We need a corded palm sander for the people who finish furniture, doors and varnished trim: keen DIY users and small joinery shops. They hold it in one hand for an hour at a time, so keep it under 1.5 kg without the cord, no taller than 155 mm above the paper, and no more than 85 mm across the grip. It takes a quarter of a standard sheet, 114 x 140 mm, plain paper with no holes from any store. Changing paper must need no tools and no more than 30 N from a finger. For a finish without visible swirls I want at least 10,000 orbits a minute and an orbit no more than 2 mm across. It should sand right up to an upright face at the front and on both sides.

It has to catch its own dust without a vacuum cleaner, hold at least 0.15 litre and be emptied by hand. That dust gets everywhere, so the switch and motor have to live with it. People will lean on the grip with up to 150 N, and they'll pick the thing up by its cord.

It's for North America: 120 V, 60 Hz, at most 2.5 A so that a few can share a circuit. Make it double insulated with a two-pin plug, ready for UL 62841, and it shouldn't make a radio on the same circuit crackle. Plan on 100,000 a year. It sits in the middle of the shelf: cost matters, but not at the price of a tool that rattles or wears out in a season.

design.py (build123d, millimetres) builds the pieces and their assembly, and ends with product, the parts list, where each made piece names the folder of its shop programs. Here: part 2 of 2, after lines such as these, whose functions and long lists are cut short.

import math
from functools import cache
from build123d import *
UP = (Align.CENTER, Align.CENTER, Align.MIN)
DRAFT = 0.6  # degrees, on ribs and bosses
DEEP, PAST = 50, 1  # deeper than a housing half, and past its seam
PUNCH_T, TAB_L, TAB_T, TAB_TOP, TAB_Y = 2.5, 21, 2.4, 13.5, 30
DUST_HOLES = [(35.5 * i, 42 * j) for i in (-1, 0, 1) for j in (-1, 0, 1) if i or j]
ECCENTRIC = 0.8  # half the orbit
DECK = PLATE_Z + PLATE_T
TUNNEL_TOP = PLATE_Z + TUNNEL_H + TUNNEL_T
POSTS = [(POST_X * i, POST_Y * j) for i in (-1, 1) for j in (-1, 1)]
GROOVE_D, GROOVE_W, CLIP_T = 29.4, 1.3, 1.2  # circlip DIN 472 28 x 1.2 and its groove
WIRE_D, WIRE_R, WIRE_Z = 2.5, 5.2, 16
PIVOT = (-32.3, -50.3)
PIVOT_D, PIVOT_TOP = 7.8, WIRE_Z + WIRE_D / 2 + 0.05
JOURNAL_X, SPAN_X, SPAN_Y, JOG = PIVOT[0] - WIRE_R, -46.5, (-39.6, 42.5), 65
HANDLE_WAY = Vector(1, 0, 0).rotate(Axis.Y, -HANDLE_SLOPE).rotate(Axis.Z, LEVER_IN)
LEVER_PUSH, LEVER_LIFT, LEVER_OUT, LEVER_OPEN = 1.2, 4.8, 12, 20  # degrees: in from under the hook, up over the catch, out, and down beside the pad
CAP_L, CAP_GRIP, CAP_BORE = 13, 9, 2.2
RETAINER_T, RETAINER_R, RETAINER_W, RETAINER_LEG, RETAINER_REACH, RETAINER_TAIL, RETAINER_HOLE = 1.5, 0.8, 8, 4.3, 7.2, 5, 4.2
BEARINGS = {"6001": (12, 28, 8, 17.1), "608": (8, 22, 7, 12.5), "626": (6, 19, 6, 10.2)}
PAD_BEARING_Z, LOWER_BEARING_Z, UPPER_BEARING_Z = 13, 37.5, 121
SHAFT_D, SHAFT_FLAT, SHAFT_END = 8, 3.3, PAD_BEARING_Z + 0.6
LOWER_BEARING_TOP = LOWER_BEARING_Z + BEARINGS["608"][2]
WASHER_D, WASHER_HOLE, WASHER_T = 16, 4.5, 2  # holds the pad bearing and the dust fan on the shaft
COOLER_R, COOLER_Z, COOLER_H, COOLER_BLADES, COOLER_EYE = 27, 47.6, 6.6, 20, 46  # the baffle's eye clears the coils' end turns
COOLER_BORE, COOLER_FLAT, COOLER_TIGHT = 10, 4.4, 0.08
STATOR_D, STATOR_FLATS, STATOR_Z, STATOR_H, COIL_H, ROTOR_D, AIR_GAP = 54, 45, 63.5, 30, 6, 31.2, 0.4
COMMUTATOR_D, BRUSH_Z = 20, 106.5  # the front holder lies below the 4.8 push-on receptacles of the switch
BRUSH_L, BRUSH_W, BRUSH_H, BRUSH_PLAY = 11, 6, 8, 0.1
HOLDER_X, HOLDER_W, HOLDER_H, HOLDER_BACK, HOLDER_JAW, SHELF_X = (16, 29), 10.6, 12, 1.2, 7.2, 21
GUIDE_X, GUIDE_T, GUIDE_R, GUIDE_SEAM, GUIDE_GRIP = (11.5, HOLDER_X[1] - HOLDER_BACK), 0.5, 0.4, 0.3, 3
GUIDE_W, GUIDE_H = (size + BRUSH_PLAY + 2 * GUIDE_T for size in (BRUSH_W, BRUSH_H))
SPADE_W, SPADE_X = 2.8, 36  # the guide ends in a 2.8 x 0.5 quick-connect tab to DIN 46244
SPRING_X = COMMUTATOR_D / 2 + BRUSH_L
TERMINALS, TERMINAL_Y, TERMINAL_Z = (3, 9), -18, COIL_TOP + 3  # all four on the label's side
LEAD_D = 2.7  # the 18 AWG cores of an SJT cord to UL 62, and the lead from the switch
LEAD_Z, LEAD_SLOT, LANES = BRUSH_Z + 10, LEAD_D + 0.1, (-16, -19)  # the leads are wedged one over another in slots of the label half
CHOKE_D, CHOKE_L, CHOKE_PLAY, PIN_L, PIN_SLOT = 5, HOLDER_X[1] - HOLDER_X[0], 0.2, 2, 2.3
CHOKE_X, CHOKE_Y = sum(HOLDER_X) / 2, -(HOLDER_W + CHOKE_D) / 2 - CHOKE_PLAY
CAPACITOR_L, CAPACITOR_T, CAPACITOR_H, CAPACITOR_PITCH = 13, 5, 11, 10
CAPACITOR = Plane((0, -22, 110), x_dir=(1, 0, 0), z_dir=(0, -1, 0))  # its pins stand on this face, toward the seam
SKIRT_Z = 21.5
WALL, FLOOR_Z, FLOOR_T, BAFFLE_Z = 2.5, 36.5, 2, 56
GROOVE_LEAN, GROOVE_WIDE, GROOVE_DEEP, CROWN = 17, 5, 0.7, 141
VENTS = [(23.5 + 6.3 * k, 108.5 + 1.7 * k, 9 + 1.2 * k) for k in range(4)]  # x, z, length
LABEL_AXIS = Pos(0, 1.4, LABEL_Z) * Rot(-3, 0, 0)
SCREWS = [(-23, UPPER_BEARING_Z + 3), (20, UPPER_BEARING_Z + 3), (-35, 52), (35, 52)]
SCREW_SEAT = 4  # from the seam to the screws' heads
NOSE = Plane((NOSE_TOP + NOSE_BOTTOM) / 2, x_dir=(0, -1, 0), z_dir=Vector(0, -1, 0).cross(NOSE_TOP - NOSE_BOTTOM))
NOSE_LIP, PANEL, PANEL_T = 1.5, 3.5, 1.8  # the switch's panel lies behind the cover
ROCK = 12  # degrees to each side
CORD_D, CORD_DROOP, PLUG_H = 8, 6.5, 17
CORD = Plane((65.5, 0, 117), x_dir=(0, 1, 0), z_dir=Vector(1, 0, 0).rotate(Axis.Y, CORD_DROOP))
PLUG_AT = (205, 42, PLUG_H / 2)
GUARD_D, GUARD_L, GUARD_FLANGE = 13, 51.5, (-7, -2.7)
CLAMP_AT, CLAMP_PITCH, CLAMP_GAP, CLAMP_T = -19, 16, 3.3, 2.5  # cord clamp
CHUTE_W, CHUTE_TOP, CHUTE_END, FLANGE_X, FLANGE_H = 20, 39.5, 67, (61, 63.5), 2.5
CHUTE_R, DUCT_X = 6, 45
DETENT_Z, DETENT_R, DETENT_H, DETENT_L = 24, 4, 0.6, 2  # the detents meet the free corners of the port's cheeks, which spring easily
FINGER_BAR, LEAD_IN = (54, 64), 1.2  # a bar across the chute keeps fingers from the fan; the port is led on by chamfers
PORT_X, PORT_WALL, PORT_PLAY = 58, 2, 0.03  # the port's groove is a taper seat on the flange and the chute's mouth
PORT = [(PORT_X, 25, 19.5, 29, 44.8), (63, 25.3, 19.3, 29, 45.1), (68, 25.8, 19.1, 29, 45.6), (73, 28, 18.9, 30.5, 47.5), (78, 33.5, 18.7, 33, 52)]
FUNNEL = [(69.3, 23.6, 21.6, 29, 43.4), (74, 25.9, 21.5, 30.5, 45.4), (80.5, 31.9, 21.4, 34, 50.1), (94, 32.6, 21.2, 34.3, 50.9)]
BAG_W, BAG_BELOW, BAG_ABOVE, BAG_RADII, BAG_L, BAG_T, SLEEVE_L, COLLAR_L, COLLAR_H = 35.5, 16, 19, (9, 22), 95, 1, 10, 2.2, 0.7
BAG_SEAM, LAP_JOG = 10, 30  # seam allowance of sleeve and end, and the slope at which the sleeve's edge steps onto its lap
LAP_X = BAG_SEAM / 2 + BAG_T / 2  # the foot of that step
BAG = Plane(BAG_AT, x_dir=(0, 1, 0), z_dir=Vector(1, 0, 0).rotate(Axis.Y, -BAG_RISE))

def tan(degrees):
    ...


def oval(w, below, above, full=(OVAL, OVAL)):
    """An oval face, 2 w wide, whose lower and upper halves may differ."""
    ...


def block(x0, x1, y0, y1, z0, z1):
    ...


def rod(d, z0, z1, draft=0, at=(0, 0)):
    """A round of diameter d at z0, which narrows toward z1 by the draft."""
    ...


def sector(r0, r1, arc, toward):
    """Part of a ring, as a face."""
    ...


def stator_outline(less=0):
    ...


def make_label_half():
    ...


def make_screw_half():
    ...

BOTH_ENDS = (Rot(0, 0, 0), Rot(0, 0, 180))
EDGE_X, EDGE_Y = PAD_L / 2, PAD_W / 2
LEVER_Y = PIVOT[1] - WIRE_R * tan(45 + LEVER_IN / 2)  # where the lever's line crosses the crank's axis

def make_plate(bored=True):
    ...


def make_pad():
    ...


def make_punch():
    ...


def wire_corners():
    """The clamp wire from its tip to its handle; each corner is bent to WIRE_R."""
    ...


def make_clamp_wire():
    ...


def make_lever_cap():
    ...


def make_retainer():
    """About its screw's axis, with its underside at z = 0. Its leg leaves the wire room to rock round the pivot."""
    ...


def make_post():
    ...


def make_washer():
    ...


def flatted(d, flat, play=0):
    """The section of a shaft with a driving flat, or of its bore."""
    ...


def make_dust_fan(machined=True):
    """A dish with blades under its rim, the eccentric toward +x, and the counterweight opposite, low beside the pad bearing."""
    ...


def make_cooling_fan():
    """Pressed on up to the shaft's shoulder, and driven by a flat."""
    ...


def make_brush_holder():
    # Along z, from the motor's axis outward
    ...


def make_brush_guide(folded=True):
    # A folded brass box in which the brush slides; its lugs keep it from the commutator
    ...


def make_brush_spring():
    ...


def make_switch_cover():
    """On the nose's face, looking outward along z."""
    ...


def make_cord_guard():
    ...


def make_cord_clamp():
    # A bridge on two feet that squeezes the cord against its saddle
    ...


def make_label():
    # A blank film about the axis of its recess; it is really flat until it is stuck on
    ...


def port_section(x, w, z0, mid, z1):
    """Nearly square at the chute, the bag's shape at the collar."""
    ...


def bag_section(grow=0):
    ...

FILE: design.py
def port_channel():
    # The port's open underside, which slides down over the chute; the groove's rear flank shuts on the chute, and only the front one flares
    def length(x0, x1, grow):
        with BuildPart() as part:
            with BuildSketch(Plane.XY.offset(CHUTE_TOP + grow)):
                with Locations((x0, 0)):
                    Rectangle(x1 - x0, 2 * (CHUTE_W + grow - 0.1), align=(Align.MIN, Align.CENTER))
            extrude(amount=-45, taper=-DRAFT)
            fillet(part.edges().group_by(Axis.Z)[-1].filter_by(Axis.X), CHUTE_R + grow - 0.5)
        return part.part

    front, rear = FLANGE_X[0] - PORT_PLAY, CHUTE_END + PORT_PLAY
    flank = [((SKIRT_Z - 1 - z) * tan(DRAFT), z) for z in (CHUTE_TOP + FLANGE_H + 1, SKIRT_Z + 3, SKIRT_Z - 3, -5)]
    flare = [(front - out - LEAD_IN * (z < SKIRT_Z), z) for out, z in flank]
    with BuildPart() as part:
        with BuildSketch(Plane.XZ):
            Polygon(*flare, *((rear + out, z) for out, z in (flank[-1], flank[0])), align=None)
        extrude(amount=DEEP, both=True, taper=DRAFT)
        add(length(front - 3, rear + 3, FLANGE_H + 0.2), mode=Mode.INTERSECT)
        add(length(PORT_X - 2, FLANGE_X[0] + 1, 0.2))
    return part.part


def port_bore():
    # The funnel from the chute's mouth to the bag
    with BuildPart() as part:
        with BuildSketch(Plane.YZ.offset(CHUTE_END - 0.5)):
            with Locations((0, (SKIRT_Z + 2.4 + FLOOR_Z) / 2)):
                RectangleRounded(2 * (CHUTE_W - WALL), FLOOR_Z - SKIRT_Z - 2.4, 3)
        extrude(amount=PORT_WALL + 2)
        loft([port_section(*row) for row in FUNNEL], ruled=True)
    return part.part


@cache
def port_outside():
    neck = Pos(-COLLAR_L, 0, 0) * BAG.location
    with BuildPart() as part:
        loft([port_section(*row) for row in PORT])
        loft([port_section(*PORT[-1]), neck * oval(BAG_W - 0.6, BAG_BELOW + 0.1, BAG_ABOVE - 0.4, (0.88, 0.6))])
        loft([neck * bag_section(COLLAR_H - 0.05), BAG * bag_section(COLLAR_H)])
        loft([BAG * bag_section(-BAG_T), BAG * Pos(0, -0.3, SLEEVE_L) * bag_section(-BAG_T - 0.35)])
        with BuildSketch(Plane.YZ.offset(PORT_X - 1)):  # notches for the detent
            with GridLocations(2 * (CHUTE_W + DETENT_H - DETENT_R), 1, 2, 1), Locations((0, DETENT_Z)):
                Circle(DETENT_R + 0.15)
        extrude(amount=FLANGE_X[0] - PORT_X + 2, mode=Mode.SUBTRACT)
    return part.part


@cache
def make_port():
    with BuildPart() as part:
        add(port_outside())
        add(port_bore(), mode=Mode.SUBTRACT)
        add(port_channel(), mode=Mode.SUBTRACT)
    return part.part


def make_bag():
    # A sleeve of filter cloth; along its underside one edge laps outside the other and is sewn to it
    mid, head = BAG_T / 2 - BAG_BELOW, LAP_X + BAG_T / tan(LAP_JOG)
    with BuildPart() as part:
        with BuildSketch():
            add(bag_section())
            add(bag_section(-BAG_T), mode=Mode.SUBTRACT)
            with Locations((BAG_SEAM / 2, mid)):
                Rectangle(head + BAG_T - BAG_SEAM / 2, 2 * BAG_T, align=(Align.MIN, Align.CENTER), mode=Mode.SUBTRACT)
            with BuildLine():
                FilletPolyline((head + BAG_T, mid), (head, mid), (LAP_X, mid - BAG_T), (-BAG_SEAM / 2, mid - BAG_T), radius=1.5 * BAG_T)
            trace(line_width=BAG_T)
        extrude(amount=BAG_L)
    return part.part


def bag_end_form(inset=0, depth=BAG_SEAM):
    """The outside of the bag's end, or what lies inset under it."""
    with BuildPart() as part:
        with BuildSketch(Plane.XY.offset(-depth)):
            add(bag_section(-BAG_T - inset))
        extrude(amount=depth + BAG_T - inset)
        fillet(part.edges().group_by(Axis.Z)[-1], 2 * BAG_T - inset)
    return part.part


def make_bag_end():
    # The panel that shuts the sleeve; its seam allowance is turned in all round and sewn to the sleeve's wall
    with BuildPart() as part:
        add(bag_end_form())
        add(bag_end_form(BAG_T), mode=Mode.SUBTRACT)
    return part.part


# Bought parts


def make_ring(size, inner):
    bore, outer, width, shoulder = BEARINGS[size]
    with BuildPart() as part:
        Cylinder((shoulder if inner else outer) / 2, width, align=UP)
        Hole((bore if inner else shoulder + 0.1) / 2)
        if not inner:
            for z in (0, width - 0.3):
                add(rod(outer - 3.5, z, z + 0.3), mode=Mode.SUBTRACT)
    return part.part


def make_circlip():
    """Seated in its groove."""
    with BuildPart() as part:
        with BuildSketch():
            add(sector(GROOVE_D / 2 - 2.9, GROOVE_D / 2, 310, 180))
            with PolarLocations(11.9, 2, -25, 50, endpoint=True):
                Circle(1.9)
                Circle(1, mode=Mode.SUBTRACT)
        extrude(amount=CLIP_T)
    return part.part


def make_screw(d, length, head_d, head_h, key=0):
    """With a hexagon socket for that key, or a cross recess."""
    with BuildPart() as part:
        Cylinder(head_d / 2, head_h, align=UP)
        fillet(part.edges().sort_by(Axis.Z)[-1], 0.5 * head_h)
        add(rod(d, 0, -length))
        with BuildSketch(Plane.XY.offset(head_h)):
            if key:
                RegularPolygon(key / 2, 6, major_radius=False)
            else:
                Rectangle(1.1 * d, 0.2 * d)
                Rectangle(0.2 * d, 1.1 * d)
        extrude(amount=-0.6 * head_h, mode=Mode.SUBTRACT)
    return part.part


def make_stator():
    bore = ROTOR_D / 2 + AIR_GAP
    with BuildPart() as coil:
        with BuildSketch(Plane.XY.offset(STATOR_Z - COIL_H)):
            add(sector(bore + 1, 22, 116, 90))
        extrude(amount=STATOR_H + 2 * COIL_H)
        fillet(coil.edges().filter_by(GeomType.CIRCLE), 2)
    with BuildPart() as part:
        with BuildSketch(Plane.XY.offset(STATOR_Z)):
            add(stator_outline())
            Circle(bore, mode=Mode.SUBTRACT)
            for toward in (0, 180):
                add(sector(bore - 1, 22.5, 56, toward), mode=Mode.SUBTRACT)
        extrude(amount=STATOR_H)
        for end in BOTH_ENDS:
            add(end * coil.part)
        with Locations(*((way * x, TERMINAL_Y, TERMINAL_Z - 2) for x in TERMINALS for way in (-1, 1))):
            Box(2.8, 0.8, 5)
    return part.part


def make_armature():
    top = STATOR_Z + STATOR_H
    steps = [(8.006, LOWER_BEARING_Z, LOWER_BEARING_TOP), (12, COOLER_Z + COOLER_H, BRUSH_Z), (ROTOR_D, STATOR_Z, top)]  # bearing seats are k5
    steps += [(COMMUTATOR_D, BRUSH_Z - 6, BRUSH_Z + 6), (8, BRUSH_Z, UPPER_BEARING_Z), (6.006, UPPER_BEARING_Z, UPPER_BEARING_Z + 6)]
    with BuildPart() as part:
        add(rod(ROTOR_D - 3, STATOR_Z - COIL_H, top + COIL_H - 1))
        fillet(part.edges().filter_by(GeomType.CIRCLE), 5)
        for step in steps:
            add(rod(*step))
        with BuildSketch(Plane.XY.offset(SHAFT_END)):
            add(flatted(SHAFT_D, SHAFT_FLAT, 0.04))
        extrude(amount=LOWER_BEARING_Z - SHAFT_END)
        with BuildSketch(Plane.XY.offset(LOWER_BEARING_TOP)):
            add(flatted(COOLER_BORE, COOLER_FLAT, -COOLER_TIGHT))
        extrude(amount=COOLER_Z + COOLER_H - LOWER_BEARING_TOP)
        add(rod(4, SHAFT_END, SHAFT_END + 12), mode=Mode.SUBTRACT)
    return part.part


def make_brush():
    with BuildPart() as part:
        with Locations((0, 0, COMMUTATOR_D / 2)):
            Box(BRUSH_H, BRUSH_W, BRUSH_L, align=UP)
        chamfer(part.edges().filter_by(Axis.Z), 0.3)
    return part.part


def make_choke():
    """Along x, about its middle."""
    with BuildPart() as part:
        Cylinder(CHOKE_D / 2, CHOKE_L, rotation=(0, 90, 0))
        fillet(part.edges().filter_by(GeomType.CIRCLE), 0.5)
        Cylinder(0.4, CHOKE_L + 2 * PIN_L, rotation=(0, 90, 0))
    return part.part

def make_capacitor():
    """Its case stands on z = 0, with the pins below."""
    with BuildPart() as part:
        Box(CAPACITOR_L, CAPACITOR_T, CAPACITOR_H, align=UP)
        for way in (-1, 1):
            add(rod(0.6, 0, -PIN_L, 0, (way * CAPACITOR_PITCH / 2, 0)))
    return part.part

def make_switch():
    with BuildPart() as part:
        with BuildSketch():
            RectangleRounded(21, 15, 1.5)
        extrude(amount=2)
        add(block(-9.5, 9.5, -6.35, 6.35, -11, 0))
        add(block(-10.3, 10.3, -3, 3, -PANEL_T - 2, -PANEL_T - 0.3))
        add(block(-8.5, 8.5, -5.2, 5.2, -3.5, 2), mode=Mode.SUBTRACT)
        with Locations((-3.5, 0, -14), (3.5, 0, -14)):
            Box(0.8, 4.8, 6)
    return part.part


def make_rocker():
    """Level, about its pivot."""
    with BuildPart() as part:
        with BuildSketch(Plane.XZ):
            Polygon((-7.6, -1), (7.6, -1), (7.6, 4.6), (0, 3.4), (-7.6, 4.6), align=None)
        extrude(amount=5.15, both=True)
    return part.part


def make_plug():
    # Polarised NEMA 1-15P, blades 12.7 apart; the cord enters at the origin
    with BuildPart() as part:
        with BuildSketch(Plane.YZ):
            RectangleRounded(12, 12, 4)
        with BuildSketch(Plane.YZ.offset(16)):
            RectangleRounded(24, PLUG_H, 4)
        with BuildSketch(Plane.YZ.offset(32)):
            RectangleRounded(24, PLUG_H, 4)
        loft(ruled=True)
        for y, wide in ((-6.35, 6.35), (6.35, 7.9)):
            with Locations((40, y, 0)):
                Box(16, 1.5, wide)
    return part.part


if __name__ == "__main__":
    plate = Pos(ECCENTRIC, 0, 0)
    clamps = [plate * end for end in BOTH_ENDS]
    cap = Plane(wire_corners()[-1] - HANDLE_WAY * CAP_GRIP, z_dir=HANDLE_WAY).location
    brushes = [Pos(0, 0, BRUSH_Z) * Rot(0, 90 * way, 0) for way in (-1, 1)]
    switch = NOSE.offset(-PANEL + 0.1).location
    cord_clamp = Plane(CORD.offset(CLAMP_AT).origin, x_dir=CORD.y_dir, z_dir=(0, 1, 0)).location
    post_lean = math.degrees(math.atan(ECCENTRIC / (FLOOR_Z - TUNNEL_TOP)))
    plug = Pos(*PLUG_AT) * Rot(0, 0, 180)
    wire, lever_cap, retainer, post = make_clamp_wire(), make_lever_cap(), make_retainer(), make_post()
    holder, guide, brush, spring = make_brush_holder(), make_brush_guide(), make_brush(), make_brush_spring()
    choke = make_choke()
    housing_screw, retainer_screw, clamp_screw = make_screw(3.9, 16, 7.4, 3.2), make_screw(3.9, 9.5, 7.4, 3.2), make_screw(2.9, 16, 5.5, 2.4)
    assembly = Compound(children=[
        Location() * make_label_half(),  # Label half-1
        Location() * make_screw_half(),  # Screw half-1
        *[Pos(x, SCREW_SEAT, z) * Rot(-90, 0, 0) * housing_screw for x, z in SCREWS],  # Housing screw
        LABEL_AXIS * make_label(),  # Label-1
        NOSE.location * make_switch_cover(),  # Switch cover-1
        switch * make_switch(),  # Switch-1
        switch * Rot(0, ROCK, 0) * make_rocker(),  # Rocker-1
        CORD.location * make_cord_guard(),  # Cord guard-1
        cord_clamp * make_cord_clamp(),  # Cord clamp-1
        *[cord_clamp * Pos(way * CLAMP_PITCH / 2, 0, CLAMP_GAP + CLAMP_T) * clamp_screw for way in (-1, 1)],  # Cord clamp screw
        plug * make_plug(),  # Plug-1
        Location() * make_stator(),  # Stator-1
        Location() * make_armature(),  # Armature-1
        *[place * holder for place in brushes],  # Brush holder
        *[place * guide for place in brushes],  # Brush guide
        *[place * brush for place in brushes],  # Carbon brush
        *[place * Pos(0, 0, SPRING_X) * spring for place in brushes],  # Brush spring
        *[Pos(way * CHOKE_X, CHOKE_Y, BRUSH_Z) * choke for way in (-1, 1)],  # Choke
        CAPACITOR.location * make_capacitor(),  # Capacitor-1
        Pos(0, 0, COOLER_Z) * make_cooling_fan(),  # Cooling fan-1
        Pos(0, 0, UPPER_BEARING_Z) * make_ring("626", True),  # Upper bearing inner ring-1
        Pos(0, 0, UPPER_BEARING_Z) * make_ring("626", False),  # Upper bearing outer ring-1
        Pos(0, 0, LOWER_BEARING_Z) * make_ring("608", True),  # Lower bearing inner ring-1
        Pos(0, 0, LOWER_BEARING_Z) * make_ring("608", False),  # Lower bearing outer ring-1
        Location() * make_dust_fan(),  # Dust fan-1
        plate * Pos(0, 0, PAD_BEARING_Z) * make_ring("6001", True),  # Pad bearing inner ring-1
        plate * Pos(0, 0, PAD_BEARING_Z) * make_ring("6001", False),  # Pad bearing outer ring-1
        plate * Pos(0, 0, PAD_BEARING_Z - CLIP_T) * make_circlip(),  # Retaining ring-1
        Pos(0, 0, PAD_BEARING_Z - WASHER_T) * make_washer(),  # Washer-1
        Pos(0, 0, PAD_BEARING_Z - WASHER_T) * Rot(180, 0, 0) * make_screw(4, 10, 7.6, 2.2, key=2.5),  # Shaft screw-1
        plate * make_plate(),  # Plate-1
        *[Pos(x + ECCENTRIC / 2, y, (TUNNEL_TOP + FLOOR_Z) / 2) * Rot(0, -post_lean, 0) * post for x, y in POSTS],  # Post
        *[place * wire for place in clamps],  # Clamp wire
        *[place * cap * lever_cap for place in clamps],  # Lever cap
        *[place * Pos(*PIVOT, PIVOT_TOP) * retainer for place in clamps],  # Retainer
        *[place * Pos(*PIVOT, PIVOT_TOP + RETAINER_T) * retainer_screw for place in clamps],  # Retainer screw
        plate * Pos(0, 0, PUNCH_T) * make_pad(),  # Pad-1
        plate * make_punch(),  # Paper punch-1
        Location() * make_port(),  # Bag port-1
        BAG.location * make_bag(),  # Dust bag-1
        BAG.offset(BAG_L - BAG_T).location * make_bag_end(),  # Bag end-1
    ])

    def made(folder, material, finish, **more):
        return {"folder": folder, "material": material, "finish": finish, **more}

    def bearing(name, size):
        return {f"{name} bearing {ring} ring": {"bought": "sealed ball bearing {}-2RS, {} x {} x {}".format(size, *BEARINGS[size]), "material": "steel", "finish": "steel"} for ring in ("inner", "outer")}

    def copies(name, count):
        return [f"{name}-{k + 1}" for k in range(count)]

    def rings(name):
        return [f"{name} bearing {ring} ring-1" for ring in ("inner", "outer")]

    def put(*names, way=None):
        return {"put": list(names), **({"from": way, "travel": 70} if way else {})}

    def lead(*corners, d=LEAD_D, finish="black plastic"):
        """A lead along straight runs, which rounds its corners."""
        corners, through = [Vector(p) for p in corners], []
        for k, (a, b) in enumerate(zip(corners, corners[1:])):
            way, ease = (b - a).normalized(), min(2.5, (b - a).length / 3)
            through += [["housing", a + way * ease * (k > 0), way], ["housing", b - way * ease * (k < len(corners) - 2), way]]
        return {"d": d, "finish": finish, "through": through}

    def to_field(x, lane, terminal):
        """From x along a lane, and down to a terminal of the field coils."""
        return [(x, LANES[lane], LEAD_Z), (terminal, LANES[lane], LEAD_Z), (terminal, TERMINAL_Y, TERMINAL_Z)]

    def spade(x):
        return Vector(x, (GUIDE_T - GUIDE_W) / 2, BRUSH_Z)

    def at_choke(x):
        return Vector(x, CHOKE_Y, BRUSH_Z)

    SIDE, DOWN, OVER = [0, 1, 0], [0, 0, -1], [0, 0, 1]
    ends = ((1, "front"), (2, "rear"))
    opening = [(0, LEVER_PUSH), (-LEVER_LIFT, LEVER_PUSH), (-LEVER_LIFT, -LEVER_OUT), (LEVER_OPEN, -LEVER_OUT)]
    cord_end = CORD.offset(CLAMP_AT - 7).origin
    poles = [(switch * Pos(x, 0, -16)).position for x in (3.5, -3.5)]
    capacitor_pins = {way: CAPACITOR.from_local_coords((way * CAPACITOR_PITCH / 2, 0, -PIN_L)) for way in (-1, 1)}
    motor = "universal motor set 120 V 2 A 240 W 13000 rpm, double insulated, with a thermal fuse in its field winding"
    rocker_switch = "rocker switch 125 V 6 A"
    product = {
        "name": "Quarter-sheet orbital palm sander",
        "yearly": 100000,
        "pieces": {
            "Label half": made("label_half", "PA6-GF30 V0", "#2a5a9c plastic"),
            "Screw half": made("screw_half", "PA6-GF30 V0", "#2a5a9c plastic"),
            "Housing screw": {"bought": "TAPPING 3.9x16"},
            "Label": made("label", "PET", "light grey plastic"),
            "Switch cover": made("switch_cover", "silicone", "black rubber"),
            "Switch": {"bought": rocker_switch, "finish": "black plastic", "material": "PA6", "grams": 4},
            "Rocker": {"bought": rocker_switch, "finish": "black plastic", "material": "PA6", "grams": 1},
            "Cord guard": made("cord_guard", "rubber EPDM", "black rubber"),
            "Cord clamp": made("cord_clamp", "PA6-GF30 V0", "black plastic"),
            "Cord clamp screw": {"bought": "TAPPING 2.9x16"},
            "Plug": {"bought": "mains plug NEMA 1-15P 125 V, moulded on its two-core cord of 8 mm diameter", "finish": "black plastic", "material": "PVC", "grams": 25},
            "Stator": {"bought": motor, "finish": "steel", "material": "steel", "grams": 370},
            "Armature": {"bought": motor, "finish": "copper", "material": "steel", "grams": 270, "threads": [{"male": False, "d": 4, "pitch": 0.7, "from": [0, 0, SHAFT_END], "to": [0, 0, SHAFT_END + 12]}]},
            "Brush holder": made("brush_holder", "PBT-GF30 V0", "black plastic"),
            "Brush guide": made("brush_guide", "brass C260", "brass", set=True),
            "Carbon brush": {"bought": "carbon brush 6 x 8 x 11 with pigtail", "finish": "dark grey", "material": "graphite", "grams": 1},
            "Brush spring": made("brush_spring", "stainless steel 304", "stainless steel"),
            "Choke": {"bought": "rod-core suppression choke 2 uH 3 A, sleeved, 5 x 13", "finish": "black plastic", "material": "ferrite", "grams": 1},
            "Capacitor": {"bought": "suppression capacitor X2 0.1 uF 275 V AC, 13 x 11 x 5, flame-retardant case", "finish": "yellow plastic", "material": "PBT-GF30 V0", "grams": 1},
            "Cooling fan": made("cooling_fan", "PA6-GF30", "white plastic"),
            **bearing("Upper", "626"),
            **bearing("Lower", "608"),
            **bearing("Pad", "6001"),
            "Dust fan": made("dust_fan", "zinc", "zinc"),
            "Retaining ring": {"bought": "internal circlip DIN 472 28 x 1.2", "finish": "blackened steel", "material": "spring steel", "grams": 2, "flexible": True},
            "Washer": made("washer", "steel C45", "blackened steel"),
            "Shaft screw": {"bought": "ISO7380 M4x10"},
            "Plate": made("plate", "PA6-GF30", "dark grey plastic"),
            "Post": made("post", "rubber NR", "black rubber"),
            "Clamp wire": made("clamp_wire", "spring steel", "zinc steel", flexible=True),
            "Lever cap": made("lever_cap", "TPE", "black plastic"),
            "Retainer": made("retainer", "steel DC01", "zinc steel"),
            "Retainer screw": {"bought": "TAPPING 3.9x9.5"},
            "Pad": made("pad", "foam", "black rubber"),
            "Paper punch": made("paper_punch", "ABS", "grey plastic"),
            "Bag port": made("bag_port", "ABS", "dark grey plastic"),
            "Dust bag": made("dust_bag", "fabric", "dark grey fabric"),
            "Bag end": made("bag_end", "fabric", "dark grey fabric"),
        },
        "bodies": {
            "housing": [],
            "rocker": ["Rocker-1"],
            "rotor": ["Armature-1", "Cooling fan-1", "Dust fan-1", "Washer-1", "Shaft screw-1", *(f"{name} bearing inner ring-1" for name in ("Upper", "Lower", "Pad"))],
            "plate": ["Plate-1", "Pad-1", "Pad bearing outer ring-1", "Retaining ring-1", *copies("Retainer", 2), *copies("Retainer screw", 2)],
            **{f"post {k}": [f"Post-{k}"] for k in (1, 2, 3, 4)},
            **{f"{end} clamp": [f"Clamp wire-{k}", f"Lever cap-{k}"] for k, end in ends},
            "punch": ["Paper punch-1"],
        },
        "joins": [
            ["Label-1", "Label half-1", "glue"],
            ["Capacitor-1", "Label half-1", "glue"],  # bedded in its pocket with neutral-cure silicone
            ["Shaft screw-1", "Armature-1", "glue"],  # thread-locking compound
            ["Upper bearing inner ring-1", "Armature-1", "press"],
            ["Lower bearing inner ring-1", "Armature-1", "press"],
            ["Cooling fan-1", "Armature-1", "press"],
            *([f"Brush guide-{k}", f"Brush holder-{k}", "press"] for k in (1, 2)),
            ["Pad bearing outer ring-1", "Plate-1", "press"],
            ["Retaining ring-1", "Plate-1", "snap"],
            ["Pad-1", "Plate-1", "glue"],
            *([f"Lever cap-{k}", f"Clamp wire-{k}", "press"] for k, _ in ends),
            ["Bag end-1", "Dust bag-1", "sew"],
            ["Dust bag-1", "Bag port-1", "glue"],
            ["Bag port-1", "Label half-1", "snap"],
            ["Bag port-1", "Screw half-1", "snap"],
        ],
        "joints": [
            {"name": "punch", "type": "slide", "on": "plate", "moves": "punch", "at": [ECCENTRIC, 0, 0], "axis": [0, 0, -1], "range": [0, 20], "loose": True},
            {"name": "switch", "type": "hinge", "on": "housing", "moves": "rocker", "at": switch.position, "axis": NOSE.y_dir, "range": [-2 * ROCK, 0], "holds_by": ["Rocker-1", "Switch-1"]},
            {"name": "motor", "type": "hinge", "on": "housing", "moves": "rotor", "at": [0, 0, LOWER_BEARING_Z], "axis": [0, 0, 1]},
            {"name": "orbit", "type": "hinge", "on": "rotor", "moves": "plate", "at": [ECCENTRIC, 0, PAD_BEARING_Z], "axis": [0, 0, 1]},
            *({"name": f"post {k}", "type": "ball", "on": "housing", "moves": f"post {k}", "at": [x, y, FLOOR_Z], "axis": [0, 0, 1], "range": [-2.2 * post_lean, 2.2 * post_lean]} for k, (x, y) in enumerate(POSTS, 1)),
            # The lever is lifted over its catch, swung outward and lowered beside the pad, which raises the span
            *({"name": f"{end} clamp", "type": "hinge", "on": "plate", "moves": f"{end} clamp", "at": (clamps[k - 1] * Pos(JOURNAL_X, PIVOT[1], WIRE_Z)).position, "axis": [0, 3 - 2 * k, 0],
               "range": [-LEVER_LIFT, LEVER_OPEN], "after": {f"{end} lever": -LEVER_OUT}, "holds_by": [f"Clamp wire-{k}", "Plate-1"], "lifted": True} for k, end in ends),
        ],
        "limbs": [{"name": f"{end} lever", "of": f"Clamp wire-{k}", "box": [[PIVOT[0], -EDGE_Y - 1, DECK], [EDGE_X, PIVOT[1], FLOOR_Z]], "at": (clamps[k - 1] * Pos(PIVOT[0] - 2, LEVER_Y, WIRE_Z)).position, "axis": [0, 0, 1],
                   "range": [-LEVER_OUT, LEVER_PUSH], "after": {f"{end} clamp": -LEVER_LIFT}, "with": [f"Lever cap-{k}"]} for k, end in ends],
        "loops": [{"between": [f"post {k}", "plate"], "at": [x + ECCENTRIC, y, TUNNEL_TOP], "axis": [0, 0, 1]} for k, (x, y) in enumerate(POSTS, 1)],
        "cables": [  # the cord's loop to the plug and the leads inside
            {"d": CORD_D, "finish": "black rubber", "through": [["housing", CORD.offset(s).origin, CORD.z_dir] for s in (CLAMP_AT - 7, 0, GUARD_L, 96)] + [["housing", [228, 12, 62], [0.4, 0.3, -1]], ["housing", PLUG_AT, [-1, 0, 0]]]},
            lead(cord_end + (0, 0, 1.5), (32, 0, 121), (32, LANES[0], LEAD_Z), (-28, LANES[0], LEAD_Z), (-28, poles[1].Y, LEAD_Z), poles[1]),  # live core to the switch
            lead(poles[0], *to_field(poles[0].X, 1, -TERMINALS[0])),  # switch to the first field coil
            # Each coil through its choke to the tab of its brush guide, and the brush's bare pigtail, through its spring, to the same tab
            *(lead(at_choke(way * (HOLDER_X[0] - PIN_L)), at_choke(way * (HOLDER_X[0] - 2 * PIN_L)), (way * TERMINALS[1], TERMINAL_Y, BRUSH_Z), (way * TERMINALS[1], TERMINAL_Y, TERMINAL_Z), d=1.6) for way in (-1, 1)),
            *(lead(at_choke(way * (HOLDER_X[1] + PIN_L)), at_choke(way * (SPADE_X - 1)), spade(way * (SPADE_X - 1)), d=1.6) for way in (-1, 1)),
            *(lead((way * SPRING_X, 0, BRUSH_Z), (way * (HOLDER_X[1] + 2), 0, BRUSH_Z), spade(way * (HOLDER_X[1] + 2)), d=1, finish="copper") for way in (-1, 1)),
            lead(cord_end - (0, 0, 1.5), (35, 0, LEAD_Z), *to_field(35, 1, TERMINALS[0])),  # neutral core to the second coil
            # The capacitor lies across the supply behind the switch, so that the windings discharge it
            *(lead(pin, (pin.X, TERMINAL_Y, pin.Z), (way * TERMINALS[0], TERMINAL_Y, TERMINAL_Z), d=1.2) for way, pin in capacitor_pins.items()),
        ],
        "spec": {
            "volts": 120, "watts": 240, "grams": 1300,
            "flows": [
                {"of": "air", "bar": 0.01, "in": [DUST_HOLES[1][0] + 5, 0, DECK], "out": BAG.offset(20).origin},  # dust, from pad to bag
                {"of": "air", "bar": 0.01, "in": [VENTS[2][0], -20, VENTS[2][1]], "out": [18, -38, FLOOR_Z - 4]},  # cooling, from the vents to the side slots
            ],
            "loads": [{"on": "Label half-1", "newtons": 150, "way": [0, 0, -1], "at": [-10, -8, CROWN - 1]}],
        },
        "order": [
            put("Label half-1"),
            put("Capacitor-1", way=SIDE),
            put(*copies("Choke", 2), way=SIDE),
            {"group": "motor", "steps": [
                put("Stator-1", "Armature-1"),
                put("Cooling fan-1", way=DOWN),
                put(*rings("Lower"), way=DOWN),
                put(*rings("Upper"), way=OVER),
                put("Dust fan-1", way=DOWN),
            ]},
            # Each brush is held back against its spring while its holder slides in
            *({"group": f"brush {k}", "steps": [put(f"Brush holder-{k}"), *(put(f"{name}-{k}", way=[way, 0, 0]) for name in ("Brush guide", "Brush spring", "Carbon brush"))]} for k, way in ((1, 1), (2, -1))),
            put("@motor", way=SIDE),
            put("@brush 1", way=SIDE),
            put("@brush 2", way=SIDE),
            put("Switch-1", "Rocker-1", way=SIDE),
            put("Switch cover-1", way=NOSE.z_dir),
            put("Plug-1", way=OVER),  # with its cord, which is threaded through the guard
            put("Cord guard-1", way=SIDE),
            put("Cord clamp-1", way=SIDE),
            put(*copies("Cord clamp screw", 2), way=SIDE),
            put("Screw half-1", way=SIDE),
            put(*copies("Housing screw", 4), way=SIDE),
            put(*copies("Post", 4), way=DOWN),
            {"group": "plate", "steps": [
                put("Plate-1"),
                put(*rings("Pad"), way=DOWN),
                put("Retaining ring-1", way=DOWN),
                # Each wire's tip is slid into its eye, and its bend is dropped over the pivot
                *({"put": [f"Clamp wire-{k}"], "turn": {"at": (clamps[k - 1] * Pos(wire_corners()[0])).position, "axis": [2 * k - 3, 0, 0], "angle": 3}, "path": [[0, 8 * k - 12, 0], [0, 0, 40]]} for k, _ in ends),
                *(put(f"Lever cap-{k}", way=HANDLE_WAY.rotate(Axis.Z, 180 * (k - 1))) for k, _ in ends),
                put(*copies("Retainer", 2), way=OVER),
                put(*copies("Retainer screw", 2), way=OVER),
            ]},
            put("@plate", way=DOWN),  # its bearing slides on by hand
            put("Washer-1", way=DOWN),
            put("Shaft screw-1", way=DOWN),  # a 4 mm pin through the chute, between two of the fan's blades, holds the rotor
            put("Pad-1", way=DOWN),
            put("Label-1", way=[0, -1, 0]),
            {"group": "bag", "steps": [put("Dust bag-1"), put("Bag end-1", way=BAG.z_dir), put("Bag port-1", way=-BAG.z_dir)]},
            {"put": ["@bag"], "path": [[0, 0, 28], [60, 0, 0]]},
            put("Paper punch-1", way=DOWN),
        ],
        "show": [
            {"move": {"punch": 20}, "seconds": 0.6},
            *({"move": {"front clamp": lift, "front lever": swing}, "seconds": 0.25} for lift, swing in opening + opening[-2::-1] + [(0, 0)]),
            {"move": {"switch": -2 * ROCK}, "seconds": 0.3},
            {"move": {"motor": -2880}, "seconds": 3, "steady": True},
            {"move": {"switch": 0}, "seconds": 0.3},
        ],
    }
